We need a hydraulic orange-peel scrap grapple for the compact excavators our site-clearance crews run. They pick up car parts, short beams and tangled sheet, so it has to get a firm hold on lumps that are nowhere near round. Payload is 1,000 kg. I want at least 3 kN at every tip through the whole travel, closing in 3 s or less, and the tips opening to a 1,100 mm circle or more. Closed, the steelwork must stay within 1,050 mm across so it goes into our bins. Keep the drop from the dipper pin to the lowest point under 1,100 mm, even while it's moving, and the weight under 280 kg.

The machines give you one auxiliary circuit on two hoses: 200 bar, 25 L/min, port reliefs at 250 bar. There's no spare electrical supply. The dipper has a bush for a 1 1/4 in (31.75 mm) pin. It needs 196 mm clear between whatever holds the pin, and 80 mm clear below the pin centre. The grapple must be able to turn at least 120° each way to line up with a long piece. It lives outdoors in rain, mud and grit, and gets knocked about. Crews have hand tools and a grease gun, so a burst hose has to be changeable on site with those.

We'll build 60 a year in our own shop, for our depots and a few partner firms. We cut and weld plate and turn bar. There's no money for patterns or dies, and the welders are the bottleneck, so give them joints they can reach. Aim for 7,000 euros each in material, bought parts and labour.

The designer's answer:

**What the scrap and the machine ask for**

The payload is 9.8 kN, but it won't share itself evenly. If two tines carry it all at the swivel axis, each holds 4.9 kN at 232 mm from its hinge, or 1.14 kN m. The tip force asks for more: 3 kN at about 520 mm is 1.56 kN m, at both ends of the travel. At the 250 bar reliefs everything sees a quarter more than at working pressure.

A single central ram linked to all the tines is the simplest plumbing. But the tines then move together, and a lump off centre stops them all at the first touch. The ram would also need about 130 kN at a 60 mm lever to give each hinge that 1.56 kN m, so a bore of over 90 mm in the middle of the head. I give each tine its own cylinder and feed them all from two common galleries. Each tine then runs on until it meets something, and all press about alike.

I choose five tines. With four, each shell has to fill 90°, and its wings stand about 290 mm outside the tine's side plates instead of 197 mm. With six, hoods 127 mm wide crowd each other until their cheeks start 63.5/tan 30° = 110 mm from the axis. A 254 mm deck then has at most 4 mm left above them. Six also means a fifth more welding.

**Setting the cylinder**

From the tine's hinge, the cylinder's base pin sits 32 mm out and 64 mm up, and the rod pin 192 mm out and 237 mm down. The pins are 341 mm apart closed and 256 mm apart open. The lever about the hinge is 58 mm closed, 72 mm at its best and 56.5 mm fully open, so the force stays fairly even.

A 50 mm bore pushes 20 MPa × 1,963 mm² = 39.3 kN. Fully open that is 2.2 kN m. I allow 2.0 kN m after friction, which is 3.8 kN at the tip. A 40 mm bore would give 2.7 kN even without friction, and fails. A 63 mm bore needs 1.32 L for five cylinders and takes 3.2 s, which also fails. The 50 mm bore takes 5 × 1,963 × 85 = 0.83 L, or 2.0 s.

The 85 mm stroke swings the tine 73° and opens the tips to a circle of about 1,230 mm. A 70 mm stroke would open them to only 1,040 mm.

The barrel is 63.5 mm outside: 25 MPa × 50/(2 × 6.75) = 93 MPa round the wall. The piston stops on the cap when open and on the gland when closed. The rod-end oil runs through a steel tube along the barrel, so both hose ports sit together near the base pin and the hoses stay short and under the hood.

**Turning without a second circuit**

A powered rotator needs its own oil, which the machine doesn't have, and would take a large bite of the cost aim. The head therefore turns freely. The two supply hoses pass beside the swivel instead of through a rotary joint, so the turn must end before they do. A 30° dog on the spindle meets a 30° tooth on the bearing housing, which leaves 150° each way.

The swivel's bad day is the operator leaning on a heap with one open tip. I take 15 kN at 615 mm, or 9.2 kN m. Two 32015 taper roller bearings, 88 mm over the pair, see 9.2/0.088 = 105 kN against a static rating of 163 kN. The spindle is 42CrMo4. Its weakest section is a 73 mm undercut, at 240 MPa. An end cap with six M10 screws carries the hanging load from below, and a picked shim takes out the play.

The housing is welded through a 19 mm deck from both sides. I estimate 200 MPa in the deck. At 12.7 mm it would be 450 MPa, past the yield of S355.

**Plate, bar and where wear steel goes**

At 60 a year with no patterns, cast tines are out. Each tine is a box of laser-cut S355: two 9.5 mm side plates 76 mm apart, closed by rolled back and sole plates and a bulkhead. The shell and tip meet the scrap, so they are 450 HB wear steel, welded with preheat. Gussets prop the shell's wings. With the tines closed the tips stand 1 mm apart, so a blow passes from tip to tip before it pulls on the rods.

The head is ten 7.9 mm cheeks in five pairs between floor and deck, with bent roofs above and webs between the hoods. Pin holes are reamed in line after welding, because distortion would otherwise bind the pins.

All fifteen pivots use 25 mm hardened pins in flanged bronze bushes. A keeper welded to one end takes an M8 screw, and the other end takes an M20 lock nut. The nut's shoulder stands 0.8 mm proud of the fork, so tightening can't pinch it.

The hanger pin is 42CrMo4, 31.66 mm before chrome. Twice the loaded weight is 2 × 1,250 × 9.81 = 24.5 kN. At the middle of a 221 mm span, between the centres of the ears with their doublers, that makes 1.36 kN m, or about 435 MPa against a yield of 750.

The ears run straight down to a clevis base 240 mm long. Leaning in from 32 mm below the pin, they would leave the dipper only about 144 mm at 80 mm down, and the 15 kN push, when it tips the grapple along the hanger pin, would bend them at about 800 MPa. That push puts 9.2/0.221 + 15/2 = 49 kN on one ear. Straight, with the load 6 mm off the plate's middle, the ear sees about 190 MPa. The post cap's wings reach out under both ears. There the load stands 47 mm outside the post, which makes 2.3 kN m, or about 215 MPa in the cap without the base's help. The joints are 8 mm fillets, and the worst of them, between post plates and cap, sees about 170 MPa.

**Hoses a crew can change**

A round distributor hangs under the bearing housing, with five closing and five opening outlets facing down. Ten 1/4 in hoses run from it over the cylinders' base eyes to banjos on the cylinders. Below it, a 12.7 mm wear-steel lid on five M8 screws shuts the floor. With the lid off, a socket reaches every banjo bolt, and one hose comes out alone. If a closing hose bursts, all five tines lose their grip. No pilot-operated check valve is drawn, and each cap end needs one, with its own relief valve. The grease gun reaches the swivel's nipple through a 22 mm hole in the lid, which also lets rain out.

**Order of building**

The housing goes into the deck first, then the head is welded in a five-station jig, reamed, tapped and painted. Oil-tight bosses are welded to the cylinder while each stands free all round. Then come the upper bearing, seal, front supply hose and cover. The post's spindle drops in from above, and the lower bearing, shim and end cap go in from below. The distributor follows with the back supply hose, bare of its cylinder hoses, then the cylinders with their hoses, the lid, the tines and last the hanger pin.

**Check against the request**

- Payload 1,000 kg: met by calculation as drawn. The hanger pin is at 435 MPa and the ears at about 50 MPa, both at twice the load. A proof lift is still to be done.
- Tip force 3 kN: met, 3.8 kN at the worst place, fully open.
- Closing in 3 s: met, 2.0 s at 25 L/min.
- Opening 1,100 mm: met, about 1,230 mm.
- Closed width 1,050 mm: met, 927 mm across the circle round the side plates' corners. Uncoupled, the front supply hose lies outside it and gives way.
- Drop 1,100 mm: met, 955 mm closed and about 1,000 mm as the tips swing through their lowest point.
- Mass 280 kg: to be weighed. My first allowance was 215 kg; adding up head, tines, cylinders, post and hoses gives nearer 250 kg.
- Turn 120° each way: met, 150°, as long as the supply hoses are coupled with enough slack.
- Dipper fit: met as drawn. The ears stand 196 mm apart all the way down to the clevis base, 90 mm under the pin centre. The 8 mm welds inside their feet leave 82 mm. Welding may pull them in, so the gap needs a plus-only tolerance. The fit is still to be tested on the dipper.
- Supply: met. It runs on the two hoses and needs no electricity.
- Rain, grit and knocks: not shown. Seals, wipers and greased bushes are drawn, but their life needs a field trial.
- Own shop: no patterns needed. Whether you can roll the plate is still to be asked, and torch reach and hours for some 250 welded joints worked out.
- Hose change with hand tools: met by layout for the cylinder hoses, to be tried on the first unit. For the supply hoses, spanner room at the nuts beside the bearing housing still has to be worked out.
- 7,000 euros: not costed. It must be priced before release. The free swivel, cut plate and turned bar serve it.

There are four weak spots. The 15 kN push sizes the swivel, its deck, the ears and the post cap, but not the rams. On one fully open tip it puts 15 × 384/56.5 = 102 kN through that ram, about 410 MPa under the rod's shoulder on the iron piston. Operators must press with the tines closed. A rule alone won't save the piston: a stop between tine and hood, not in the model yet, must take that push.

One tip caught at relief pressure pulls 6.1 kN. I estimate peaks of 300 to 420 MPa at the sharp corner where a cheek's top meets the drum. That weld wraps round the corner without a stop there, and it still needs a strain-gauge test. But 420 MPa is past the yield of S355, and the 15 kN push bends the corner about twice as hard (15 × 0.5 against 6.1 × 0.6 kN m). It must be reinforced first.

The cylinder hoses fold to an inner radius of just over 30 mm when open, and rub on roof and cheek. Ordinary 1/4 in hose won't do. They must be an extra-flexible kind with a tough cover, and the supplier has to confirm the radius.

The lid may see some 39 kN when a lump is squeezed against it, an estimate still to be tested.

design.py (build123d, millimetres) builds the pieces and their assembly, and ends with product, the parts list, where each made piece names the folder of its shop programs. Its other words: bodies: what moves as one, the first standing still; joins: how the copies of a body hold; joints: a tree, each at 0 in the pose drawn; holds_by: the pair that keeps a setting, or hand, or load; stops: copies that meet at the end of a range; loops: pins that close a linkage; cables: drawn only; order: each copy with the way it comes from, and how far; show: about six seconds of the product at work; stands: false if it is held, hung or bolted down; mounted: what a wall, door or bench holds; slack: loose by nature, but captive; part_of: the larger machine; digs: goes into the ground; carries: the load of its use; yearly: how many are made in a year; spec: the ratings, loads, sizes and flows of such a product; drives: what moves each axis; tools: tool points with their payload. Part 1 of 3:

FILE: design.py
"""Five-tine hydraulic orange-peel scrap grapple, closed and standing on its tines."""

from itertools import accumulate
from math import acos, atan2, cos, degrees, hypot, pi, radians, sin, sqrt, tan

from build123d import *


# ---------------------------------------------------------------- stock and standards
T5, T6, T8, T10, T13, T16, T19, T25, T38 = 4.76, 6.35, 7.94, 9.53, 12.7, 15.88, 19.05, 25.4, 38.1  # plate
G18, G14, G38, G18_PITCH, G_PITCH = 9.73, 13.16, 16.66, 0.907, 1.337  # ISO 228 G1/8, G1/4 and G3/8
TAP_DRILL = {5: 4.2, 6: 5, 8: 6.8, 10: 8.5, G18: 8.8, G14: 11.8, G38: 15}
CLEARANCE = {5: 5.5, 6: 6.6, 8: 9, 10: 11}
LOCK_WASHER = {8: (8.4, 13, 1.2), 10: (10.5, 16, 1.5)}  # serrated safety washers: bore, outside, thickness
LOCK_8, LOCK_10 = LOCK_WASHER[8][2], LOCK_WASHER[10][2]
DRILL_POINT = 0.3  # length of a 118 degree point, in diameters

# ---------------------------------------------------------------- linkage
# A station is one hood with its tine and cylinder: x runs outward, y along the pins, z up.
# Places on cheeks and tines are (outward, up) from the tine's hinge.
TINES, FRONT = 5, -90
SECTOR = 180 / TINES
HINGE_R, HINGE_Z = 232, 485
BASE_PIN, ROD_PIN = Vector(32, 64), Vector(192, -237)
STROKE = 85
BAR, PEAK_BAR, RAM_SPEED, PAYLOAD = 200, 250, 40, 1000

# ---------------------------------------------------------------- pins, keepers, bushes
PIN_HOLE, PIN_D, PIN_PLAY = 25, 24.94, 0.8
PIN_THREAD, PIN_PITCH, PIN_THREAD_L = 20, 1.5, 29
PIN_SPIGOT_D, PIN_SPIGOT_L, PIN_DIMPLE_D, PIN_CENTRE_D = 17.8, 9, 7, 4
KEEPER_R, KEEPER_TAIL_R, KEEPER_REACH, KEEPER_HOLE = 21, 13, 42, 18
HOOD_KEEPER_ANGLE, TINE_KEEPER_ANGLE = 135, -95
EYE_D, EYE_BORE, EYE_CHAMFER, TUBE_L, ROD_EYE_L = 41.275, 30, 0.8, 104, 69
EYE_NECK_D = 38  # the base eye's ends are spacers, turned in one with it
BUSH_D, BUSH_BORE, BUSH_L, BUSH_FLANGE_D, BUSH_FLANGE = 30.06, 25.06, 25, 37, 3  # pressing in closes the bore by about 0.05
GUARD_D, GUARD_BORE, GUARD_FOOT, GUARD_TOP = 22.225, 16, 18, 32
HINGE_NIPPLE_ANGLE = -110

# ---------------------------------------------------------------- head
HOOD_GAP = 111
HOOD_W = HOOD_GAP + 2 * T8
CHEEK_ROOT_R, CHEEK_FOOT = 95, -27
NOSE_CENTRE, NOSE_R, NOSE_ANGLE, CHIN_ANGLE, ROOF_SLOPE = Vector(44, 72), 83, 5, 45, 10
ROOF_LEGS = [133, (16, 12), 26]
FLOOR_D, FLOOR_HOLE = 400, 216
FLOOR_Z = HINGE_Z + CHEEK_FOOT
WEB_FOOT_R, WEB_TOP_Z = 185, 588
DECK_Z, DRUM_D, DRUM_H = 590, 254, 75
DECK_T = T19  # 200 MPa under the swivel's greatest moment
DRUM_SEAM = 234
HOSE_SLOTS = [(-72, 27), (87, 48)]  # direction, depth of the drum's notch
NOTCH_W, SLOT_W, SLOT_R = 20, 26, 98
HOSE_HOLE_D, HOSE_HOLE_R, HOSE_HOLE_ANGLES = 28, 93, (HOSE_SLOTS[0][0], 90)  # passes a hose's swivel nut
DRAIN_D, DRAIN_R, DRAIN_ANGLE = 8, 88, 162  # lets rain out of the drum
COVER_HOLE, COVER_SCREW_R, COVER_SCREW_ANGLES = 155, 114, (10, 130, 250)
COVER_LUG_W, COVER_LUG_R, COVER_SINK = 26, 103, 11.2  # for ISO 10642 M5
LID_D, LID_T, LID_SCREW_R, LID_SINK = 266, T13, 120, 18  # for ISO 10642 M8
GREASE_AT, GREASE_HOLE = (30, DRAIN_ANGLE), 22  # the swivel's nipple, and the lid's hole for gun and rain
PLATE_SIZE, PLATE_T, PLATE_AT, PLATE_TILT, PLATE_RIVETS, RIVET_HOLE = (88, 52), 1.21, Vector(-23, 108), 5, (78, 42), 3.1
PLATE_STATION = 4

# ---------------------------------------------------------------- swivel, on two taper roller bearings 32015 (ISO 355)
# Its greatest moment is 9.2 kN m, a push of 15 kN on one open tip: 240 MPa in the spindle's undercut, and 105 kN on bearings that stand 163.
BEARING_BORE, BEARING_D, BEARING_W, BEARING_CUP_W, BEARING_CORNER, BEARING_SPAN = 75, 115, 25, 19, 1.5, 88
DISC_Z, DISC_D, DISC_T, DISC_BEVEL = 670, 145, 14, (5, 2)
STOP_H, STOP_GAP, STOP_ANGLE, STOP_HUB_D, STOP_FILLET = 14, 1, 30, 92, 9.525  # a dog under the disc meets a tooth on the housing's rim
SWIVEL = 180 - STOP_ANGLE  # each way
LAND_D, LAND_L, LIP_SEAL_W = 90, 15, 12
JOURNAL_D, WAIST_D, CUP_SEAT_D = 75.02, 74, 114.97  # m6 and N7
HOUSING_D, HOUSING_L, HOUSING_WAIST, DECK_HOLE = 139.7, 125, 105, 140
BEARING_TOP = DISC_Z - DISC_T - STOP_H - LAND_L
HOUSING_Z = DISC_Z - DISC_T - STOP_H - STOP_GAP - HOUSING_L
UPPER_SEAT, LOWER_SEAT = BEARING_TOP - BEARING_W - HOUSING_Z, BEARING_TOP - BEARING_SPAN + BEARING_W - HOUSING_Z
END_CAP_T, END_SCREW_R, END_SCREWS, END_TAP, END_DRILL = 10, 26, 6, 17, 22
UNDERCUT_R = 2.5  # for the grinding wheel; it runs into the upper cone's shoulder without a corner
UNDERCUT_D = JOURNAL_D + 2 * (BEARING_CORNER - UNDERCUT_R)
UNDERCUT_W = UNDERCUT_R + sqrt(UNDERCUT_R ** 2 - BEARING_CORNER ** 2)
SHIM_D, SHIM_T = 72, 0.46  # its thickness is picked at assembly to take the play out of the bearings
END_PILOT_D, END_PILOT_L = 74.95, 4  # centres the end cap in the lower cone
SPINDLE_END = END_PILOT_L + SHIM_T

# ---------------------------------------------------------------- post and clevis
POST_ANGLE = -73
LUG_W, LUG_SHOULDER, LUG_H, LUG_TOP_W = 142, 100, 135, 44
POST_W, POST_H, POST_RISE = 127, 140, 17
POST_CAP_D, POST_CAP_L, POST_CAP_W, POST_CAP_FOOT, POST_CAP_LAND = 128, 258, 100, 232, 12  # leaves a ledge round the clevis base for its weld
CLEVIS_L, CLEVIS_W, CLEVIS_HOLE = 240, 82, 16
EAR_GAP, EAR_TOP, EAR_CORNER = 196, 32, 17
DOUBLER_W = 54
HANGER_Z, HANGER_HOLE, HANGER_PIN_D = 955, 32, 31.66  # 31.7 over its chrome, for a boom's 1 1/4 in bush
COLLAR_D, COLLAR_L, PIN_HEAD_L, PIN_HEAD_SOCKET, HANGER_PLAY = 50, 20, 18, 10, 1.5
PIN_HEAD_EDGE, HANGER_CENTRE_D = 3, 8
PIN_HEAD_VEE = 4  # takes the weld, which is dressed flush
POST_CAP_Z = DISC_Z + POST_RISE + POST_H
CLEVIS_Z = POST_CAP_Z + T25
COLLAR_X = EAR_GAP / 2 + 2 * T13 + HANGER_PLAY
HANGER_PIN_L = 2 * COLLAR_X + COLLAR_L + PIN_HEAD_SOCKET

# ---------------------------------------------------------------- tine
TINE_GAP = 76.2
TINE_W = TINE_GAP + 2 * T10
ROOT_R, NEST_CENTRE, NEST_R, SHOULDER_ANGLE, SHOULDER_R = 34, Vector(71, -14), 26, 39.5, 20
BACK_CENTRE, BACK_R, HEEL_R, HEEL_ANGLE = Vector(-72, -215), 301, 140, 50
SOLE_STRAIGHT, SOLE_R = 144, 300
BACK_INSET, BACK_FROM, BACK_TO = 4, 37, 4
SPARE_HOLE, SPARE_HOLE_D = Vector(183, -176), 7
SHELL_CENTRE, SHELL_R, SHELL_FROM, SHELL_NOTCH, SHELL_TO = Vector(-79, -215), 200, 18, 5.5, -45
SHELL_LEGS = [(SHELL_R, SHELL_FROM - SHELL_TO), 10, (310, 39), 89]
SHELL_GAP = 5  # between neighbours
WING_EDGE = [(0, 56), (24, 74), (42, 100), (100, 226), (113, 240), (132, 245)]  # along the flat, half width
THROAT_TOP, THROAT_R, THROAT_W = Vector(24, -61), 290, 112
GUSSET_RIDGE, GUSSET_TIP, GUSSET_FEET = Vector(168, -310), (-19, 232), (-5, -44)  # tip and feet by angle on the shell
TIP_L, TIP_NOSE, TIP_LAND, TIP_BEVEL, SIDE_SHORT = 85, 10, 8, 20, 70
TIP_GAP = 1  # the tips are welded on with the tines closed: a blow passes from tip to tip before it has used up the pins' play

# ---------------------------------------------------------------- cylinder: x from the base pin to the rod pin, z away from the tine
BARREL_D = 63.5
BORE, ROD_D, ROD_HOLE = 50, 29.93, 30.3  # the rod is 30 f7 over its chrome, and runs in guide rings clear of the gland's iron
CAP_FOOT, CAP_SEAM, CAP_CHAMFER = 12, 64, 8
WELD_LAND, WELD_GAP, WELD_FLANK = 1, 2, 30  # the girth weld's groove is filled through the wall, onto the cap
WELD_ROOT_D = BORE + 2 * WELD_LAND
WELD_BEVEL = (BARREL_D - WELD_ROOT_D) / 2 * tan(radians(WELD_FLANK))
CAP_SPIGOT, CAP_RECESS_D, CAP_RECESS_L, PILOT_D = 4, 40, 36, 49.9
PISTON_D, PISTON_L, STUD_HOLE, STUD_D, STUD_L, STUD_PITCH = 49.8, 24, 22, 21.94, 50, 1.5
STUD_RELIEF_D, STUD_RELIEF_L, STUD_RAMP = 19.7, 7, 2.5
PISTON_GROOVES = [(46.9, 3, 4), (39, 9.9, 4.2), (46.9, 17, 4)]  # diameter, start, width; ISO 10766 and 7425-1
PISTON_O_GROOVE = (25.1, 13, 2.65)
GLAND_THREAD, GLAND_PITCH, GLAND_THREAD_L, GLAND_RELIEF = 55, 1.5, 15, 3
GLAND_L, GLAND_NOSE_D, GLAND_NOSE_L, GLAND_FLANGE_D, GLAND_FLANGE = 38, 44, 8, 62, 7
GLAND_RELIEF_D, MOUTH_RELIEF_D, MOUTH_LEAD = 52.5, 55.5, 3
GLAND_O_GROOVE, BACKUP_T = (45.2, 11, 5.4), 1.4  # for an O-ring with a back-up ring behind it
ROD_GUIDE_GROOVES, ROD_SEAL_GROOVE = [(33.1, 3, 4), (33.1, 16, 4)], (38, 24, 6.3)  # ISO 10766 and 5597
WIPER_GROOVE, WIPER_MOUTH_D, WIPER_H = (38, 38, 5), 35.5, 8  # ISO 6195 type A: the wiper's lip stands out through the mouth
SPANNER_R, SPANNER_D, SPANNER_DEPTH = 25, 5, 4
ROD_SHORT, ROD_CENTRE_D, ROD_LEAD, PISTON_CHAMFER, PISTON_BORE_CHAMFER = 16, 5, 1.2, 0.6, 0.3
PORT_X, PORT_Y = 41, 14
BOSS_D, BOSS_FOOT, BOSS_TOP = 22.225, 22, 50  # the banjo bolts pass under the roof's lip when the tine is open
BOSS_TAP, BOSS_DRILL = 12, 14.5  # ISO 1179-1
PORT_TAP, PORT_DRILL, OILWAY_D = 14, 17, 5
PIPE_D, PIPE_WALL, PIPE_Z, PIPE_SOCKET_D, PIPE_SOCKET = 9.525, 1.5, 39, 9.6, 3
ELBOW_D, ELBOW_H, ELBOW_HOLE, ELBOW_SPIGOT_D, ELBOW_SPIGOT, ELBOW_BORE, ELBOW_DRILL = 19.05, 18, 8, 7.9, 3, 4.5, 15
BRAZE_LAP = 7  # of the side tube in the elbow
GLAND_X = CAP_SEAM + CAP_SPIGOT + PISTON_L + STROKE
BARREL_L = GLAND_X + GLAND_L - CAP_SEAM
ELBOW_X = GLAND_X + GLAND_NOSE_L / 2
PIPE_R, PIPE_ANGLE = hypot(PORT_Y, PIPE_Z), degrees(atan2(PORT_Y, PIPE_Z))
PIPE_X = PORT_X + BOSS_D / 2 - PIPE_SOCKET
PIPE_L = ELBOW_X - ELBOW_D / 2 + BRAZE_LAP - PIPE_X
RAM_L = (ROD_PIN - BASE_PIN).length
ROD_L = RAM_L - GLAND_X

# ---------------------------------------------------------------- oil: distributor, hoses and fittings
DISTRIBUTOR_H, DISTRIBUTOR_SPIGOT, DISTRIBUTOR_SPIGOT_D, DISTRIBUTOR_RECESS_D, INLET_FLAT = 42, 3, 114.8, 104, 68
DISTRIBUTOR_SCREW_R, FOOT_TAP, FOOT_DRILL, NIPPLE_TAP = 63.7, 15, 18, 8
GALLERY_Z, OUTLET_ANGLES, OUTLET_R = (30, 18), (SECTOR / 2, -SECTOR / 2), 46  # closing, opening
GALLERY_D, INLET_D, PLUG_L, PLUG_TAP, PLUG_DRILL = 7.5, 9, 8, 10, 13
DISTRIBUTOR_Z = HOUSING_Z - DISTRIBUTOR_H
# All hose is compact wire braid, SAE 100R19, for 280 bar. The 3/8 in bends to an inner radius of 50; the 1/4 in is of the extra-flexible kind, which bends to 30, and has a cover that bears rubbing.
HOSE_D, FERRULE_D, FERRULE_L, HOSE_BEND, HOSE_WRAP = 12, 15, 28, 48, 55
BANJO_D, BANJO_H, BANJO_REACH, COPPER_T, BANJO_SPLAY = 21, 13, 48, 1.5, (-22, 8)
SUPPLY_D, SUPPLY_FERRULE_D, SUPPLY_GRIP, STEM_D = 16.5, 20, 18, 12
RISER_H, NUT_AF, NUT_L, NUT_THREAD_L, HOSE_END_L = 28, 22, 17, 10, 42
SPIRAL_WIRE, SPIRAL_PITCH = 2, 6
SLEEVE_D, HOOK_WIRE, HOOK_L, COUPLER_L = 23, 2, 22, 90


# ================================================================ geometry helpers
def polar(radius, angle):
    return Vector(radius * cos(radians(angle)), radius * sin(radians(angle)))


def bearing_of(v):
    return degrees(atan2(v.Y, v.X))


def touch(point, centre, radius, side):
    """The angle on a circle at which a tangent from the point meets it."""
    return bearing_of(point - centre) + side * degrees(acos(radius / (point - centre).length))


def flat_length(leg, t):
    """A leg of a bent plate is a length, or (inner radius, angle)."""
    if not isinstance(leg, tuple):
        return leg
    return radians(leg[1]) * (leg[0] + k_factor(leg[0], t) * t)


def k_factor(radius, t):
    return 0.38 if radius <= t else 0.43 if radius <= 3 * t else 0.5


def marks(legs, t):
    """Where each leg begins and the last one ends, along the flat."""
    return [0, *accumulate(flat_length(leg, t) for leg in legs)]


def on_plate(legs, t, s, up=0):
    """The point of a bent plate's section that lies s along its flat and so far above its underside."""
    point, heading = Vector(0, 0), 0
    for n, leg in enumerate(legs, 1):
        share = s / flat_length(leg, t)
        share = share if n == len(legs) else min(share, 1)
        if isinstance(leg, tuple):
            centre = point + polar(leg[0] + t, heading + 90)
            heading += leg[1] * share
            point = centre + polar(leg[0] + t, heading - 90)
        else:
            point += polar(leg * share, heading)
        s -= flat_length(leg, t)
        if s <= 0:
            break
    return point + polar(up, heading + 90)


def bent_section(legs, t):
    """The section of a plate that starts along +x, underside on z = 0, and bends upward."""
    stops = marks(legs, t)
    with BuildSketch(Plane.XZ) as section:
        with BuildLine():
            for up in (0, t):
                for leg, a, b in zip(legs, stops, stops[1:]):
                    start, middle, end = (on_plate(legs, t, s, up) for s in (a, (a + b) / 2, b))
                    ThreePointArc(start, middle, end) if isinstance(leg, tuple) else Line(start, end)
            for s in (0, stops[-1]):
                Line(on_plate(legs, t, s), on_plate(legs, t, s, t))
        make_face()
    return section.sketch


def half_section(*steps):
    """The half section of a round piece about z, from its corners as (diameter, z)."""
    with BuildSketch(Plane.XZ) as section:
        Polygon(*[(d / 2, z) for d, z in steps], align=None)
    return section.sketch


def ring_section(inner, outer, start, width):
    return half_section((inner, start), (outer, start), (outer, start + width), (inner, start + width))


def wedge(radius, angle):
    """A sector about +x."""
    with BuildSketch() as sector:
        with BuildLine():
            rim = CenterArc((0, 0), radius, -angle / 2, angle)
            Polyline(rim @ 1, (0, 0), rim @ 0)
        make_face()
    return sector.sketch


def drilled(mouth, way, d, depth, thread=0, thread_depth=0, point=True):
    """What a drill, and a tap after it, take out from the mouth along the way."""
    steps = [(thread, 0), (thread, thread_depth), (d, thread_depth)] if thread else [(d, 0)]
    with BuildPart() as hole:
        revolve(half_section((0, 0), *steps, (d, depth), (0, depth + point * DRILL_POINT * d)), Axis.Z)
    return Plane(origin=mouth, z_dir=way).location * hole.part


def rims(part, d):
    """The circular edges of that diameter on a piece's two end faces."""
    groups = part.edges().filter_by(GeomType.CIRCLE).filter_by(lambda e: abs(2 * e.radius - d) < 0.01).group_by(Axis.Z)
    return groups[0] + groups[-1]


UP = (Align.CENTER, Align.CENTER, Align.MIN)
FLIP = Rot(180, 0, 0)


# ================================================================ head
CHEEK_PINS = [Vector(0, 0), BASE_PIN]
CHEEK_SCREWS = [pin + polar(KEEPER_REACH, HOOD_KEEPER_ANGLE) for pin in CHEEK_PINS]
CROWN = NOSE_CENTRE + polar(NOSE_R, 90 + ROOF_SLOPE)
RIVET_PLACES = [PLATE_AT + Vector(i * PLATE_RIVETS[0] / 2, j * PLATE_RIVETS[1] / 2).rotate(Axis.Z, PLATE_TILT) for i in (-1, 1) for j in (-1, 1)]


def eaves(radius):
    """The point of a hood's top edge at that distance from the axis."""
    x = radius - HINGE_R
    return Vector(x, CROWN.Y + (x - CROWN.X) * tan(radians(ROOF_SLOPE)))


def cheek_outline():
    drum = sqrt((DRUM_D / 2) ** 2 - (HOOD_GAP / 2) ** 2)
    root, seat = CHEEK_ROOT_R - HINGE_R, DECK_Z - DECK_T - HINGE_Z
    nose = NOSE_CENTRE + polar(NOSE_R, NOSE_ANGLE)
    chin = Vector(nose.X - (nose.Y - CHEEK_FOOT) / tan(radians(CHIN_ANGLE)), CHEEK_FOOT)
    with BuildSketch() as outline:
        with BuildLine():
            Polyline(CROWN, eaves(drum), (drum - HINGE_R, seat), (root, seat), (root, CHEEK_FOOT), chin, nose)
            CenterArc(NOSE_CENTRE, NOSE_R, NOSE_ANGLE, 90 + ROOF_SLOPE - NOSE_ANGLE)
        make_face()
        fillet(outline.vertices().sort_by_distance(chin)[0], 15)
        fillet(outline.vertices().sort_by_distance(nose)[0], 6)
    return outline.sketch


def cheek(holes=(), d=0):
    with BuildPart() as plate:
        extrude(cheek_outline(), T8)
        with Locations(*CHEEK_PINS):
            Hole(PIN_HOLE / 2)
        if holes:
            with Locations(*holes):
                Hole(d / 2)
    return plate.part


def make_keeper_cheek():
    return cheek(CHEEK_SCREWS, 8)


def make_nut_cheek():
    return cheek()


def make_rating_cheek():
    return cheek(RIVET_PLACES, RIVET_HOLE)


def make_rating_plate():
    with BuildPart() as plate:
        with BuildSketch():
            RectangleRounded(*PLATE_SIZE, 3)
            with GridLocations(*PLATE_RIVETS, 2, 2):
                Circle(RIVET_HOLE / 2, mode=Mode.SUBTRACT)
        extrude(amount=PLATE_T)
    return plate.part


def make_roof():
    with BuildPart() as roof:
        extrude(bent_section(ROOF_LEGS, T6), HOOD_GAP / 2, both=True)
    return roof.part


WEB_RUN = Vector(DRUM_D / 2 - WEB_FOOT_R, WEB_TOP_Z - FLOOR_Z)


def make_web():
    """Closes the wedge between two hoods, from the floor up to the deck's rim."""
    foot, top = ((r * sin(radians(SECTOR)) - HOOD_W / 2) / cos(radians(SECTOR)) for r in (WEB_FOOT_R, DRUM_D / 2))
    with BuildPart() as web:
        with BuildSketch():
            Polygon((-foot, 0), (foot, 0), (top, WEB_RUN.length), (-top, WEB_RUN.length), align=None)
        extrude(amount=T6)
    return web.part


LID_SCREWS = [polar(LID_SCREW_R, FRONT + 2 * SECTOR * k) for k in range(TINES)]
FOOT_PLACES = [polar(DISTRIBUTOR_SCREW_R, FRONT + 2 * SECTOR * k) for k in range(TINES)]
END_PLACES = [polar(END_SCREW_R, 360 / END_SCREWS * k) for k in range(END_SCREWS)]
DRAIN, GREASE = polar(DRAIN_R, DRAIN_ANGLE), polar(*GREASE_AT)
COVER_PLACES = [polar(COVER_SCREW_R, angle) for angle in COVER_SCREW_ANGLES]


def make_floor():
    with BuildPart() as floor:
        with BuildSketch():
            Circle(FLOOR_D / 2)
            Circle(FLOOR_HOLE / 2, mode=Mode.SUBTRACT)
        extrude(amount=T10)
        with Locations(*LID_SCREWS):
            Hole(8 / 2)
    return floor.part


def make_lid():
    """Shuts the floor's hole, and takes the 39 kN with which the tines can press a lump against it. It carries nothing, and comes off alone."""
    with BuildPart() as lid:
        with BuildSketch():
            Circle(LID_D / 2)
            with Locations(GREASE):
                Circle(GREASE_HOLE / 2, mode=Mode.SUBTRACT)
        extrude(amount=LID_T)
        with Locations(*[Pos(p) * FLIP for p in LID_SCREWS]):
            CounterSinkHole(CLEARANCE[8] / 2, LID_SINK / 2, counter_sink_angle=90)
    return lid.part


def make_deck():
    """The drum's bottom: it is welded round the bearing housing from both sides, and carries the cheeks."""
    with BuildPart() as deck:
        with BuildSketch():
            Circle(DRUM_D / 2)
            Circle(DECK_HOLE / 2, mode=Mode.SUBTRACT)
            with Locations(*[polar(HOSE_HOLE_R, angle) for angle in HOSE_HOLE_ANGLES]):
                Circle(HOSE_HOLE_D / 2, mode=Mode.SUBTRACT)
        extrude(amount=DECK_T)
        with Locations(DRAIN):
            Hole(DRAIN_D / 2)
    return deck.part


DRUM_LEGS = [(DRUM_D / 2 - T6, 360)]
NOTCH_ANGLE = degrees(NOTCH_W / ((DRUM_D - T6) / 2))


def make_drum():
    with BuildPart() as drum:
        revolve(ring_section(DRUM_D - 2 * T6, DRUM_D, 0, DRUM_H), Axis.Z)
        for angle, depth in HOSE_SLOTS:
            notch = ring_section(DRUM_D / 2, DRUM_D + 2, DRUM_H - depth, depth).rotate(Axis.Z, angle - NOTCH_ANGLE / 2)
            revolve(notch, Axis.Z, NOTCH_ANGLE, mode=Mode.SUBTRACT)
    return drum.part


def make_cover_lug():
    with BuildPart() as lug:
        with BuildSketch():
            with Locations((-COVER_SCREW_R, 0)):
                Circle(DRUM_D / 2 - T6)
            with Locations((COVER_LUG_R - COVER_SCREW_R, 0)):
                Rectangle(DRUM_D, COVER_LUG_W, align=(Align.MIN, Align.CENTER), mode=Mode.INTERSECT)
        extrude(amount=T10)
        Hole(5 / 2)
    return lug.part


def make_cover():
    with BuildPart() as cover:
        with BuildSketch():
            Circle(DRUM_D / 2)
            Circle(COVER_HOLE / 2, mode=Mode.SUBTRACT)
            for angle, _ in HOSE_SLOTS:
                with Locations(polar(SLOT_R + SLOT_W, angle)):
                    SlotCenterToCenter(2 * SLOT_W, SLOT_W, rotation=angle, mode=Mode.SUBTRACT)
        extrude(amount=T5)
        with Locations(*[p + Vector(0, 0, T5) for p in COVER_PLACES]):
            CounterSinkHole(CLEARANCE[5] / 2, COVER_SINK / 2, counter_sink_angle=90)
    return cover.part


# ================================================================ swivel
HOUSING_HOLES = [p.rotate(Axis.Z, FRONT) for p in FOOT_PLACES]


def make_housing():
    """Its stop tooth lies on +x. The distributor shuts its lower end."""
    top = HOUSING_L + STOP_H
    with BuildPart() as housing:
        revolve(half_section((CUP_SEAT_D, 0), (HOUSING_D, 0), (HOUSING_D, top), (CUP_SEAT_D + 2, top), (CUP_SEAT_D + 2, HOUSING_L), (CUP_SEAT_D, HOUSING_L - 1),
                             (CUP_SEAT_D, UPPER_SEAT), (HOUSING_WAIST, UPPER_SEAT), (HOUSING_WAIST, LOWER_SEAT), (CUP_SEAT_D, LOWER_SEAT)), Axis.Z)
        chamfer(housing.edges().group_by(Axis.Z)[0], 0.8)
        with BuildSketch(Plane.XY.offset(HOUSING_L)):
            Circle(HOUSING_D)
            add(wedge(2 * HOUSING_D, STOP_ANGLE), mode=Mode.SUBTRACT)
        extrude(amount=STOP_H, mode=Mode.SUBTRACT)
        for place in HOUSING_HOLES:
            add(drilled(place, (0, 0, 1), TAP_DRILL[6], FOOT_DRILL, 6, FOOT_TAP), mode=Mode.SUBTRACT)
    return housing.part


def make_spindle():
    """z = 0 is the lower cone's outer face. The spindle ends short of it, by the end cap's pilot and the shim. Its stop dog lies on +x."""
    seat, land = BEARING_SPAN - BEARING_W, BEARING_SPAN + LAND_L
    disc, top = land + STOP_H, land + STOP_H + DISC_T
    corners = [(JOURNAL_D + 2 * BEARING_CORNER, BEARING_SPAN), (LAND_D - 2, BEARING_SPAN), (LAND_D, BEARING_SPAN + 2), (LAND_D, land), (DISC_D, land), (DISC_D, top - DISC_BEVEL[1]),
               (DISC_D - 2 * DISC_BEVEL[0], top), (0, top), (0, SPINDLE_END), (JOURNAL_D - 2, SPINDLE_END), (JOURNAL_D, SPINDLE_END + 1), (JOURNAL_D, BEARING_W),
               (WAIST_D, BEARING_W + 2), (WAIST_D, seat - 2), (JOURNAL_D, seat), (JOURNAL_D, BEARING_SPAN - UNDERCUT_W)]
    with BuildPart() as spindle:
        with BuildSketch(Plane.XZ):
            with BuildLine():
                outline = Polyline(*[(d / 2, z) for d, z in corners])
                ThreePointArc(outline @ 1, (UNDERCUT_D / 2, BEARING_SPAN - UNDERCUT_R), outline @ 0)
            make_face()
        revolve(axis=Axis.Z)
        with BuildSketch(Plane.XY.offset(land)) as room:
            Circle(DISC_D)
            Circle(STOP_HUB_D / 2, mode=Mode.SUBTRACT)
            add(wedge(2 * DISC_D, STOP_ANGLE), mode=Mode.SUBTRACT)
            fillet(room.vertices().sort_by_distance((STOP_HUB_D / 2, 0))[:2], STOP_FILLET)
        extrude(amount=disc - land, mode=Mode.SUBTRACT)
        for place in END_PLACES:
            add(drilled(place + Vector(0, 0, SPINDLE_END), (0, 0, 1), TAP_DRILL[10], END_DRILL, 10, END_TAP), mode=Mode.SUBTRACT)
    return spindle.part


def make_shim():
    with BuildPart() as shim:
        Cylinder(SHIM_D / 2, SHIM_T, align=UP)
        with Locations(*END_PLACES):
            Hole(CLEARANCE[10] / 2)
    return shim.part


def make_end_cap():
    with BuildPart() as cap:
        Cylinder(LAND_D / 2, END_CAP_T, align=UP)
        chamfer(rims(cap.part, LAND_D), 1)
        Cylinder(END_PILOT_D / 2, END_CAP_T + END_PILOT_L, align=UP)
        chamfer(cap.edges().group_by(Axis.Z)[-1], 0.5)
        with Locations(*END_PLACES):
            Hole(CLEARANCE[10] / 2)
    return cap.part


# ================================================================ post and clevis
def make_lug():
    with BuildPart() as lug:
        with BuildSketch() as outline:
            Polygon((-LUG_W / 2, 0), (LUG_W / 2, 0), (LUG_W / 2, LUG_SHOULDER), (LUG_TOP_W / 2, LUG_H), (-LUG_TOP_W / 2, LUG_H), (-LUG_W / 2, LUG_SHOULDER), align=None)
            fillet(outline.vertices().group_by(Axis.Y)[-1], 40)
        extrude(amount=T38)
    return lug.part


def make_post_plate():
    with BuildPart() as plate:
        Box(POST_W, POST_H, T19, align=(Align.CENTER, Align.MIN, Align.MIN))
    return plate.part


def post_cap_outline():
    with BuildSketch() as outline:
        Circle(POST_CAP_D / 2)
        Rectangle(POST_CAP_L, POST_CAP_W)
    return outline.sketch


def make_post_cap():
    """A disc with two wings that prop the clevis under its ears."""
    with BuildPart() as cap:
        extrude(post_cap_outline(), T25)
        with BuildSketch(Plane.XZ):
            Polygon((POST_CAP_FOOT / 2, 0), (POST_CAP_L / 2, 0), (POST_CAP_L / 2, T25 - POST_CAP_LAND), align=None)
            mirror(about=Plane.YZ)
        extrude(amount=POST_CAP_D, both=True, mode=Mode.SUBTRACT)
    return cap.part


def make_clevis_base():
    with BuildPart() as base:
        with BuildSketch():
            RectangleRounded(CLEVIS_L, CLEVIS_W, 4)
            Circle(CLEVIS_HOLE / 2, mode=Mode.SUBTRACT)
        extrude(amount=T13)
    return base.part


EAR_L = HANGER_Z + EAR_TOP - CLEVIS_Z - T13


def make_ear():
    """Runs straight down from the pin, so that the dipper has the full gap as far as the clevis base."""
    with BuildPart() as ear:
        Box(EAR_L, CLEVIS_W, T13, align=(Align.MIN, Align.CENTER, Align.MIN))
        chamfer(ear.edges().filter_by(Axis.Z).group_by(Axis.X)[0], EAR_CORNER)
        with Locations((EAR_TOP, 0)):
            Hole(HANGER_HOLE / 2)
    return ear.part


def make_doubler():
    with BuildPart() as doubler:
        with BuildSketch():
            RectangleRounded(DOUBLER_W, DOUBLER_W, 3)
        extrude(amount=T13)
        Hole(HANGER_HOLE / 2)
    return doubler.part


def make_hanger_pin():
    with BuildPart() as pin:
        revolve(half_section((0, 0), (HANGER_PIN_D, 0), (HANGER_PIN_D, HANGER_PIN_L), (HANGER_CENTRE_D, HANGER_PIN_L), (0, HANGER_PIN_L - HANGER_CENTRE_D / 2)), Axis.Z)
        chamfer(rims(pin.part, HANGER_PIN_D), 1)
        with Locations(Plane.YZ.location * Pos(0, HANGER_PIN_L - COLLAR_L / 2)):
            Hole(CLEARANCE[6] / 2)
    return pin.part


def make_pin_head():
    with BuildPart() as head:
        revolve(half_section((0, 0), (COLLAR_D, 0), (COLLAR_D, PIN_HEAD_L), (HANGER_HOLE + 2 * PIN_HEAD_VEE, PIN_HEAD_L), (HANGER_HOLE, PIN_HEAD_L - PIN_HEAD_VEE),
                             (HANGER_HOLE, PIN_HEAD_L - PIN_HEAD_SOCKET), (0, PIN_HEAD_L - PIN_HEAD_SOCKET)), Axis.Z)
        chamfer(rims(head.part, COLLAR_D)[-1], 1.5)
        chamfer(head.edges().group_by(Axis.Z)[0], PIN_HEAD_EDGE)
    return head.part


def make_collar():
    with BuildPart() as collar:
        revolve(ring_section(HANGER_HOLE, COLLAR_D, 0, COLLAR_L), Axis.Z)
        chamfer(rims(collar.part, COLLAR_D), 1.5)
        chamfer(rims(collar.part, HANGER_HOLE), 0.5)
        with Locations(Plane.YZ.location * Pos(0, COLLAR_L / 2)):
            Hole(CLEARANCE[6] / 2)
    return collar.part


# ================================================================ tine
SHELL_START = SHELL_CENTRE + polar(SHELL_R + T8, SHELL_FROM)
SHELL_MARKS = marks(SHELL_LEGS, T8)
SHELL_L = SHELL_MARKS[-1]
SHELL_NOTCH_L = flat_length((SHELL_R, SHELL_FROM - SHELL_NOTCH), T8)
THROAT_FOOT = SHELL_CENTRE + polar(SHELL_R, SHELL_NOTCH)
THROAT_ANGLE = 2 * (90 - degrees(acos((THROAT_FOOT - THROAT_TOP).length / 2 / THROAT_R)))
THROAT_LEGS = [(THROAT_R - T8, THROAT_ANGLE)]
BACK_LEGS = [(BACK_R - BACK_INSET - T6, BACK_FROM - BACK_TO)]
SOLE_LEGS = [SOLE_STRAIGHT, (SOLE_R - BACK_INSET - T6, 90 - HEEL_ANGLE)]
HEEL_CENTRE = BACK_CENTRE + Vector(BACK_R - HEEL_R, 0)
BULKHEAD_TOP = SHELL_CENTRE + polar(SHELL_R + T8, GUSSET_FEET[0])
BULKHEAD_FOOT = HEEL_CENTRE + polar(HEEL_R - BACK_INSET - T6, -HEEL_ANGLE)
TINE_SCREW = ROD_PIN + polar(KEEPER_REACH, TINE_KEEPER_ANGLE)
TUBE_HOLE = EYE_D + 0.3


def on_shell(s, up=0):
    """The point of the shell's section, from the hinge, s along its flat and so far in from its outer face."""
    p = on_plate(SHELL_LEGS, T8, s, up)
    return SHELL_START + Vector(p.X, -p.Y).rotate(Axis.Z, SHELL_FROM - 90)


def side_outline():
    nest = bearing_of(NEST_CENTRE) + degrees(acos((ROOT_R + NEST_R) / NEST_CENTRE.length))
    shoulder = BACK_CENTRE + polar(BACK_R, SHOULDER_ANGLE)
    root_end, nest_end = touch(THROAT_TOP, Vector(0, 0), ROOT_R, -1) % 360, touch(shoulder, NEST_CENTRE, NEST_R, -1) % 360
    heel = HEEL_CENTRE + polar(HEEL_R, -HEEL_ANGLE)
    toe = on_shell(SHELL_L - SIDE_SHORT)
    with BuildSketch() as outline:
        with BuildLine():
            CenterArc((0, 0), ROOT_R, nest, root_end - nest)
            Line(polar(ROOT_R, nest), NEST_CENTRE + polar(NEST_R, nest + 180))
            CenterArc(NEST_CENTRE, NEST_R, nest + 180, nest_end - nest - 180)  # nests the cylinder's base eye when open
            Line(NEST_CENTRE + polar(NEST_R, nest_end), shoulder)
            CenterArc(BACK_CENTRE, BACK_R, 0, SHOULDER_ANGLE)
            CenterArc(HEEL_CENTRE, HEEL_R, -HEEL_ANGLE, HEEL_ANGLE)
            flat = PolarLine(heel, SOLE_STRAIGHT, -90 - HEEL_ANGLE)
            sole = JernArc(flat @ 1, flat % 1, SOLE_R, HEEL_ANGLE - 90)
            Polyline(sole @ 1, (toe.X, (sole @ 1).Y), toe, on_shell(SHELL_MARKS[3]))
            for a, b in ((SHELL_MARKS[2], SHELL_MARKS[3]), (SHELL_NOTCH_L, SHELL_MARKS[1])):
                ThreePointArc(on_shell(a), on_shell((a + b) / 2), on_shell(b))
            Line(on_shell(SHELL_MARKS[1]), on_shell(SHELL_MARKS[2]))
            Line(on_shell(SHELL_NOTCH_L), THROAT_FOOT)
            RadiusArc(THROAT_TOP, THROAT_FOOT, THROAT_R)
            Line(THROAT_TOP, polar(ROOT_R, root_end))
        make_face()
        fillet(outline.vertices().sort_by_distance(shoulder)[0], SHOULDER_R)
        fillet(outline.vertices().sort_by_distance((toe.X, (sole @ 1).Y))[0], 12)
    return outline.sketch


def side_plate(keeper):
    with BuildPart() as plate:
        extrude(side_outline(), T10, dir=(0, 0, 1))
        Hole(TUBE_HOLE / 2)
        with Locations(ROD_PIN):
            Hole(PIN_HOLE / 2)
        if keeper:
            with Locations(TINE_SCREW):
                Hole(8 / 2)
            with Locations(SPARE_HOLE):
                Hole(SPARE_HOLE_D / 2)
    return plate.part


def make_keeper_side():
    return side_plate(True)


def make_nut_side():
    return side_plate(False)


def shell_outline():
    """The flat shell. Below its wings it keeps to its fifth of the circle, so that the five meet."""
    def half_width(s):
        return (HINGE_R + on_shell(s, T8).X) * tan(radians(SECTOR)) - SHELL_GAP / 2 / cos(radians(SECTOR))

    wing, notch = WING_EDGE[-1][0], TINE_W / 2 + 0.2
    seam = [(s, half_width(s)) for s in (wing + (SHELL_MARKS[3] - wing) * n / 12 for n in range(13))]
    with BuildSketch() as outline:
        with BuildLine():
            Polyline((SHELL_NOTCH_L, 0), (SHELL_NOTCH_L, notch), (0, notch), WING_EDGE[0])
            ThreePointArc(*WING_EDGE[:3])
            Line(*WING_EDGE[2:4])
            ThreePointArc(*WING_EDGE[3:5], seam[0])
            Spline(*seam)
            Polyline(seam[-1], (SHELL_L, half_width(SHELL_L)), (SHELL_L, 0))
            mirror(about=Plane.XZ)
        make_face()
    return outline.sketch


def make_shell():
    """The rolled plate, trimmed square to its faces along the flat's outline."""
    def rolled(edge, up):
        count = 2 if edge.geom_type == GeomType.LINE and abs((edge % 0).X) < 1e-6 else 25
        flat = [edge @ (n / (count - 1)) for n in range(count)]
        points = [(q.X, p.Y, q.Y) for p in flat for q in [on_plate(legs, T8, p.X + margin, up)]]
        return Edge.make_spline(points, parameters=list(range(count)))

    margin = 5
    lead = degrees(margin / (SHELL_R + T8 / 2))
    legs = [(SHELL_R, SHELL_LEGS[0][1] + lead), *SHELL_LEGS[1:-1], SHELL_LEGS[-1] + margin]
    knife = Shell([Face.make_surface_from_curves(rolled(e, -1), rolled(e, T8 + 1)) for e in shell_outline().edges()])
    start = on_plate(legs, T8, margin)
    back = (Pos(start.X, 0, start.Y) * Rot(0, -lead, 0)).inverse()
    with BuildPart() as blank:
        extrude(back * bent_section(legs, T8), WING_EDGE[-1][1] + 2 * margin, both=True)
    pieces = blank.part.solid().split(back * knife, Keep.ALL)
    with BuildPart() as shell:
        add(min(pieces, key=lambda solid: solid.bounding_box().size.Y))
    return shell.part


def make_throat_plate():
    with BuildPart() as plate:
        extrude(bent_section(THROAT_LEGS, T8), THROAT_W / 2, both=True)
    return plate.part


def make_back_plate():
    with BuildPart() as plate:
        extrude(bent_section(BACK_LEGS, T6), TINE_GAP / 2, both=True)
    return plate.part


def make_sole_plate():
    with BuildPart() as plate:
        extrude(bent_section(SOLE_LEGS, T6), TINE_GAP / 2, both=True)
    return plate.part


def make_bulkhead():
    """Shuts the tine's box below the rod eye."""
    with BuildPart() as plate:
        Box((BULKHEAD_FOOT - BULKHEAD_TOP).length, TINE_GAP, T6, align=(Align.MIN, Align.CENTER, Align.MIN))
    return plate.part


def in_station(p, y=0):
    return Vector(HINGE_R + p.X, y, HINGE_Z + p.Y)


def gusset_plane(foot, side=1):
    """The inner face of a gusset: x along the ridge, y toward its foot on the shell."""
    ridge = in_station(GUSSET_RIDGE, side * TINE_W / 2)
    along = in_station(SHELL_CENTRE + polar(SHELL_R + T8, GUSSET_TIP[0]), side * GUSSET_TIP[1]) - ridge
    across = in_station(SHELL_CENTRE + polar(SHELL_R + T8, foot), side * TINE_W / 2) - ridge
    return Plane(origin=ridge, x_dir=along, z_dir=along.cross(across))


def gusset(foot, lap):
    """A triangle between side plate and shell. lap: how far it reaches past the ridge."""
    plane, edge = gusset_plane(foot), []
    for n in range(7):
        p = in_station(SHELL_CENTRE + polar(SHELL_R + T8, GUSSET_TIP[0] + (foot - GUSSET_TIP[0]) * n / 6))
        p = plane.to_local_coords(p + Vector(0, (plane.origin - p).dot(plane.z_dir) / plane.z_dir.Y, 0))
        edge.append(Vector(p.X, p.Y))
    corner = edge[-1] * (-max(lap, 0) / edge[-1].Y)
    with BuildPart() as plate:
        with BuildSketch():
            with BuildLine():
                Spline(*edge)
                Polyline(edge[-1], corner, *[edge[0] - Vector(0, lap)] * (lap > 0), edge[0])
            make_face()
            if lap < 0:
                split(bisect_by=Plane.XZ.offset(lap), keep=Keep.BOTTOM)
        extrude(amount=T6, dir=(0, 0, 1))
    return plate.part


def make_upper_gusset():
    return gusset(GUSSET_FEET[0], 5)


def make_lower_gusset():
    return gusset(GUSSET_FEET[1], -1.5)


def tip_outline():
    flank = (TINE_GAP - TIP_NOSE) / 2 / tan(radians(SECTOR - 1))
    with BuildSketch() as outline:
        Polygon((-TIP_L, -TINE_GAP / 2), (-flank, -TINE_GAP / 2), (0, -TIP_NOSE / 2), (0, TIP_NOSE / 2), (-flank, TINE_GAP / 2), (-TIP_L, TINE_GAP / 2), align=None)
    return outline.sketch


def make_tip():
    """A weld-on point; z = 0 lies against the underside of the shell's nose."""
    rise = T16 - TIP_LAND
    with BuildPart() as tip:
        extrude(tip_outline(), T16)
        with BuildSketch(Plane.XZ):
            Polygon((-rise / tan(radians(TIP_BEVEL)), T16), (0, TIP_LAND), (0, T16), align=None)
        extrude(amount=TINE_GAP, both=True, mode=Mode.SUBTRACT)
    return tip.part


# ================================================================ pivots
def eye(length, end_d=EYE_D):
    """A cross tube for two bushes, with a tapped hole for the grease nipple on +x."""
    with BuildPart() as tube:
        revolve(ring_section(EYE_BORE, end_d, -length / 2, length), Axis.Z)
        chamfer(rims(tube.part, end_d) + rims(tube.part, EYE_BORE), EYE_CHAMFER)
        if end_d < EYE_D:
            revolve(ring_section(EYE_BORE, EYE_D, -ROD_EYE_L / 2, ROD_EYE_L), Axis.Z)
        with Locations(Plane.YZ):
            Cylinder(6 / 2, EYE_D, align=UP, mode=Mode.SUBTRACT)
    return tube.part


def make_pin_tube():
    return eye(TUBE_L)


def make_base_eye():
    return eye(TUBE_L, EYE_NECK_D)


def make_rod_eye():
    return eye(ROD_EYE_L)


def make_bush():
    """z = 0 is the underside of its flange, which is the pivot's thrust face."""
    with BuildPart() as bush:
        revolve(half_section((BUSH_BORE, -BUSH_L), (BUSH_D - 1, -BUSH_L), (BUSH_D, 1.5 - BUSH_L), (BUSH_D, 0), (BUSH_FLANGE_D, 0), (BUSH_FLANGE_D, BUSH_FLANGE), (BUSH_BORE, BUSH_FLANGE)), Axis.Z)
        chamfer(rims(bush.part, BUSH_BORE), 0.5)
    return bush.part


def pin(width):
    """z = 0 is the keeper's shoulder; the keeper is welded on its outer face. The nut's shoulder stands proud of the fork, so the nut can't pinch it."""
    grip = width + PIN_PLAY
    end = grip + PIN_THREAD_L
    with BuildPart() as body:
        revolve(half_section((0, PIN_DIMPLE_D / 2 - PIN_SPIGOT_L), (PIN_DIMPLE_D, -PIN_SPIGOT_L), (PIN_SPIGOT_D - 2, -PIN_SPIGOT_L), (PIN_SPIGOT_D, 1 - PIN_SPIGOT_L), (PIN_SPIGOT_D, 0),
                             (PIN_D, 0), (PIN_D, grip - 0.5), (PIN_D - 1, grip), (PIN_THREAD, grip), (PIN_THREAD, end - 1), (PIN_THREAD - 2, end),
                             (PIN_CENTRE_D, end), (0, end - PIN_CENTRE_D / 2)), Axis.Z)
    return body.part


def make_long_pin():
    return pin(HOOD_W)


def make_short_pin():
    return pin(TINE_W)


def make_keeper():
    lean = degrees(acos((KEEPER_R - KEEPER_TAIL_R) / KEEPER_REACH))
    tail = Vector(KEEPER_REACH, 0)
    with BuildPart() as keeper:
        with BuildSketch():
            with BuildLine():
                CenterArc((0, 0), KEEPER_R, lean, 360 - 2 * lean)
                CenterArc(tail, KEEPER_TAIL_R, -lean, 2 * lean)
                for angle in (lean, -lean):
                    Line(polar(KEEPER_R, angle), tail + polar(KEEPER_TAIL_R, angle))
            make_face()
            Circle(KEEPER_HOLE / 2, mode=Mode.SUBTRACT)
            with Locations(tail):
                Circle(CLEARANCE[8] / 2, mode=Mode.SUBTRACT)
        extrude(amount=T6, dir=(0, 0, 1))
    return keeper.part


def saddle(z):
    """The room of a cross tube that lies along y at that height."""
    return Pos(0, 0, z) * Rot(90, 0, 0) * Solid.make_cylinder(EYE_D / 2, TUBE_L, Plane.XY.offset(-TUBE_L / 2))


def make_nipple_guard():
    """z = 0 is the axis of the tube that it sits on."""
    with BuildPart() as guard:
        revolve(ring_section(GUARD_BORE, GUARD_D, GUARD_FOOT, GUARD_TOP - GUARD_FOOT), Axis.Z)
        chamfer(guard.edges().filter_by(GeomType.CIRCLE).group_by(Axis.Z)[-1], 0.5)
        add(saddle(0), mode=Mode.SUBTRACT)
    return guard.part


# ================================================================ cylinder
CAP_END = CAP_SEAM + CAP_SPIGOT
CAP_PORT = Vector(-sqrt((BARREL_D / 2) ** 2 - PORT_Y ** 2), PORT_Y)
CAP_PORT_DRILL = (BARREL_D - CAP_RECESS_D) / 2 + 2


def make_cap():
    """z = 0 is the base pin. The piston stops on its spigot, with the nut in the recess. A step holds the barrel off by the weld's root gap."""
    floor, root = CAP_END - CAP_RECESS_L, CAP_SEAM - WELD_GAP
    with BuildPart() as cap:
        revolve(half_section((0, CAP_FOOT), (BARREL_D - 2 * CAP_CHAMFER, CAP_FOOT), (BARREL_D, CAP_FOOT + CAP_CHAMFER), (BARREL_D, root - WELD_BEVEL), (WELD_ROOT_D, root), (WELD_ROOT_D, CAP_SEAM),
                             (PILOT_D, CAP_SEAM), (PILOT_D, CAP_END - 0.5), (PILOT_D - 1, CAP_END), (CAP_RECESS_D, CAP_END), (CAP_RECESS_D, floor), (0, floor)), Axis.Z)
        add(saddle(0), mode=Mode.SUBTRACT)
        add(drilled(CAP_PORT + Vector(0, 0, PORT_X), -CAP_PORT, OILWAY_D, CAP_PORT_DRILL), mode=Mode.SUBTRACT)
    return cap.part

def make_barrel():
    thread, relief = BARREL_L - GLAND_THREAD_L, BARREL_L - GLAND_THREAD_L - GLAND_RELIEF
    with BuildPart() as barrel:
        revolve(half_section((BORE, 0), (WELD_ROOT_D, 0), (BARREL_D, WELD_BEVEL), (BARREL_D, BARREL_L - 0.5), (BARREL_D - 1, BARREL_L), (GLAND_THREAD + 1, BARREL_L), (GLAND_THREAD, BARREL_L - 0.5),
                             (GLAND_THREAD, thread), (MOUTH_RELIEF_D, thread), (MOUTH_RELIEF_D, relief), (GLAND_THREAD - GLAND_PITCH, relief), (BORE, relief - MOUTH_LEAD)), Axis.Z)
        with Locations(Plane.YZ.location * Pos(0, ELBOW_X - CAP_SEAM)):
            Cylinder(ELBOW_HOLE / 2, BARREL_D, align=UP, mode=Mode.SUBTRACT)
    return barrel.part


def port_boss(y):
    """A round boss with a G1/4 port (ISO 228), saddled to stand so far beside the cylinder's axis. z = 0 is level with that axis."""
    with BuildPart() as boss:
        revolve(half_section((0, BOSS_FOOT), (BOSS_D, BOSS_FOOT), (BOSS_D, BOSS_TOP - 0.5), (BOSS_D - 1, BOSS_TOP), (0, BOSS_TOP)), Axis.Z)
        with Locations((0, -y)):
            Cylinder(BARREL_D / 2, 2 * BOSS_D, rotation=(0, 90, 0), mode=Mode.SUBTRACT)
        add(drilled((0, 0, BOSS_TOP), (0, 0, -1), TAP_DRILL[G14], BOSS_DRILL, G14, BOSS_TAP), mode=Mode.SUBTRACT)
    return boss.part


def make_port_block():
    """The closing port, which opens into the cap. It is welded all round while it stands alone."""
    with BuildPart() as block:
        add(port_boss(PORT_Y))
        add(drilled((0, 0, BOSS_TOP), (0, 0, -1), OILWAY_D, BOSS_TOP - BOSS_FOOT), mode=Mode.SUBTRACT)
    return block.part


def make_tube_boss():
    """The opening port, which opens into the side tube. No oil crosses its foot, which is only stitched to the cap."""
    with BuildPart() as boss:
        add(port_boss(-PORT_Y))
        for d, depth in ((PIPE_SOCKET_D, PIPE_SOCKET), (OILWAY_D, BOSS_D / 2)):
            add(drilled((BOSS_D / 2, 0, PIPE_Z), (-1, 0, 0), d, depth), mode=Mode.SUBTRACT)
    return boss.part


def make_side_tube():
    with BuildPart() as tube:
        revolve(ring_section(PIPE_D - 2 * PIPE_WALL, PIPE_D, 0, PIPE_L), Axis.Z)
    return tube.part


def make_elbow():
    """Turns the side tube's oil into the barrel, ahead of the piston. z = 0 is the barrel's surface."""
    with BuildPart() as elbow:
        revolve(half_section((0, -ELBOW_SPIGOT), (ELBOW_SPIGOT_D, -ELBOW_SPIGOT), (ELBOW_SPIGOT_D, 0), (ELBOW_D, 0), (ELBOW_D, ELBOW_H - 2), (ELBOW_D - 4, ELBOW_H), (0, ELBOW_H)), Axis.Z)
        add(drilled((0, 0, -ELBOW_SPIGOT), (0, 0, 1), ELBOW_BORE, ELBOW_DRILL), mode=Mode.SUBTRACT)
        add(drilled((-ELBOW_D / 2, 0, PIPE_R - BARREL_D / 2), (1, 0, 0), PIPE_SOCKET_D, BRAZE_LAP), mode=Mode.SUBTRACT)
    return elbow.part


def make_gland():
    """z = 0 is its nose, where the piston stops. It is tightened onto its flange with thread locker."""
    thread, relief = GLAND_L - GLAND_THREAD_L, GLAND_L - GLAND_RELIEF
    top = GLAND_L + GLAND_FLANGE
    with BuildPart() as gland:
        revolve(half_section((ROD_HOLE, 0), (GLAND_NOSE_D, 0), (GLAND_NOSE_D, GLAND_NOSE_L), (PILOT_D - 1, GLAND_NOSE_L), (PILOT_D, GLAND_NOSE_L + 1), (PILOT_D, thread),
                             (GLAND_THREAD - 2, thread), (GLAND_THREAD, thread + 1), (GLAND_THREAD, relief), (GLAND_RELIEF_D, relief), (GLAND_RELIEF_D, GLAND_L),
                             (GLAND_FLANGE_D, GLAND_L), (GLAND_FLANGE_D, top - 1), (GLAND_FLANGE_D - 2, top), (WIPER_MOUTH_D, top),
                             (WIPER_MOUTH_D, WIPER_GROOVE[1]), (ROD_HOLE, WIPER_GROOVE[1])), Axis.Z)
        chamfer(rims(gland.part, ROD_HOLE)[0], 0.5)
        chamfer(rims(gland.part, WIPER_MOUTH_D)[-1], 0.5)
        revolve(ring_section(GLAND_O_GROOVE[0], BARREL_D, *GLAND_O_GROOVE[1:]), Axis.Z, mode=Mode.SUBTRACT)
        for groove in (*ROD_GUIDE_GROOVES, ROD_SEAL_GROOVE, WIPER_GROOVE):
            revolve(ring_section(ROD_HOLE / 2, *groove), Axis.Z, mode=Mode.SUBTRACT)
        for x in (-SPANNER_R, SPANNER_R):
            add(drilled((x, 0, top), (0, 0, -1), SPANNER_D, SPANNER_DEPTH), mode=Mode.SUBTRACT)
    return gland.part


def make_piston():
    with BuildPart() as piston:
        revolve(ring_section(STUD_HOLE, PISTON_D, 0, PISTON_L), Axis.Z)
        chamfer(rims(piston.part, PISTON_D), PISTON_CHAMFER)
        chamfer(rims(piston.part, STUD_HOLE), PISTON_BORE_CHAMFER)
        for d, start, width in PISTON_GROOVES:
            revolve(ring_section(d, BORE, start, width), Axis.Z, mode=Mode.SUBTRACT)
        revolve(ring_section(STUD_HOLE / 2, *PISTON_O_GROOVE), Axis.Z, mode=Mode.SUBTRACT)
    return piston.part


STUD_RELIEF = [(STUD_HOLE, -PISTON_L), (STUD_RELIEF_D, STUD_RAMP - PISTON_L), (STUD_RELIEF_D, STUD_RELIEF_L - STUD_RAMP - PISTON_L), (STUD_D, STUD_RELIEF_L - PISTON_L)]


def make_rod():
    """z = 0 is the piston's shoulder."""
    with BuildPart() as rod:
        revolve(half_section((0, ROD_CENTRE_D * cos(radians(30)) - STUD_L), (ROD_CENTRE_D, -STUD_L), (STUD_HOLE - 2, -STUD_L), (STUD_HOLE, 1 - STUD_L), *STUD_RELIEF,
                             (STUD_D, 0), (ROD_D - ROD_LEAD, 0), (ROD_D, 2), (ROD_D, ROD_L - ROD_SHORT), (0, ROD_L - ROD_SHORT)), Axis.Z)
        add(saddle(ROD_L), mode=Mode.SUBTRACT)
    return rod.part


# ================================================================ distributor
GALLERIES = [(FRONT + 2 * SECTOR * k + angle, z) for k in range(TINES) for angle, z in zip(OUTLET_ANGLES, GALLERY_Z)]
INLET_WAYS = list(zip(HOSE_HOLE_ANGLES, GALLERY_Z))
PLUGGED = [gallery for gallery in GALLERIES if gallery not in INLET_WAYS]


def distributor_holes():
    """Mouth, way, drill, depth, thread and thread depth. On each level five drillings meet in the centre with an inlet, which on the upper level is itself one of the five; an outlet rises into each drilling from below."""
    holes, up, top = [], (0, 0, 1), DISTRIBUTOR_H + DISTRIBUTOR_SPIGOT
    for ways, radius, tapped, oilway, past in ((INLET_WAYS, INLET_FLAT, (TAP_DRILL[G38], PORT_DRILL, G38, PORT_TAP), INLET_D, 3),
                                              (PLUGGED, HOUSING_D / 2, (TAP_DRILL[G18], PLUG_DRILL, G18, PLUG_TAP), GALLERY_D, -1)):
        for angle, z in ways:
            mouth, inward = polar(radius, angle) + Vector(0, 0, z), polar(-1, angle)
            holes += [(mouth, inward, *tapped), (mouth, inward, oilway, radius + past, 0, 0)]
    for angle, z in GALLERIES:
        holes += [(polar(OUTLET_R, angle), up, TAP_DRILL[G14], PORT_DRILL, G14, PORT_TAP)] + [(polar(OUTLET_R, angle), up, OILWAY_D + 1, z, 0, 0)] * (z > PORT_DRILL + GALLERY_D / 2)
    return holes + [(GREASE, up, TAP_DRILL[6], top, 6, NIPPLE_TAP)] + [(place, up, CLEARANCE[6], top, 0, 0) for place in FOOT_PLACES]


def make_distributor():
    """Hangs under the bearing housing, centred by a spigot. Its nipple's grease rises through both bearings and out past the seal."""
    top = DISTRIBUTOR_H + DISTRIBUTOR_SPIGOT
    with BuildPart() as block:
        revolve(half_section((0, 0), (HOUSING_D - 2, 0), (HOUSING_D, 1), (HOUSING_D, DISTRIBUTOR_H), (DISTRIBUTOR_SPIGOT_D, DISTRIBUTOR_H), (DISTRIBUTOR_SPIGOT_D, top - 0.5),
                             (DISTRIBUTOR_SPIGOT_D - 1, top), (DISTRIBUTOR_RECESS_D, top), (DISTRIBUTOR_RECESS_D, DISTRIBUTOR_H), (0, DISTRIBUTOR_H)), Axis.Z)
        with Locations(*[Rot(0, 0, angle) * Pos(INLET_FLAT, 0) for angle in HOSE_HOLE_ANGLES]):
            Box(HOUSING_D, HOUSING_D, top, align=(Align.MIN, Align.CENTER, Align.MIN), mode=Mode.SUBTRACT)
        for hole in distributor_holes():
            add(drilled(*hole), mode=Mode.SUBTRACT)
    return block.part


# ================================================================ bought parts
def hexagon(af, start, height):
    """A chamfered hexagon."""
    corner = af / cos(radians(30))
    edge = (corner - af) / 2.5
    with BuildPart() as body:
        with BuildSketch(Plane.XY.offset(start)):
            RegularPolygon(af / 2, 6, major_radius=False)
        extrude(amount=height)
        revolve(half_section((0, start), (af - 0.1, start), (corner + 0.1, start + edge), (corner + 0.1, start + height - edge), (af - 0.1, start + height), (0, start + height)), Axis.Z, mode=Mode.INTERSECT)
    return body.part


def shank(d, length):
    return half_section((0, 0), (0, -length), (d - 1.2, -length), (d, 0.6 - length), (d, 0))


def make_hex_bolt(d, length, af, head):
    with BuildPart() as bolt:
        add(hexagon(af, 0, head))
        revolve(shank(d, length), Axis.Z)
    return bolt.part
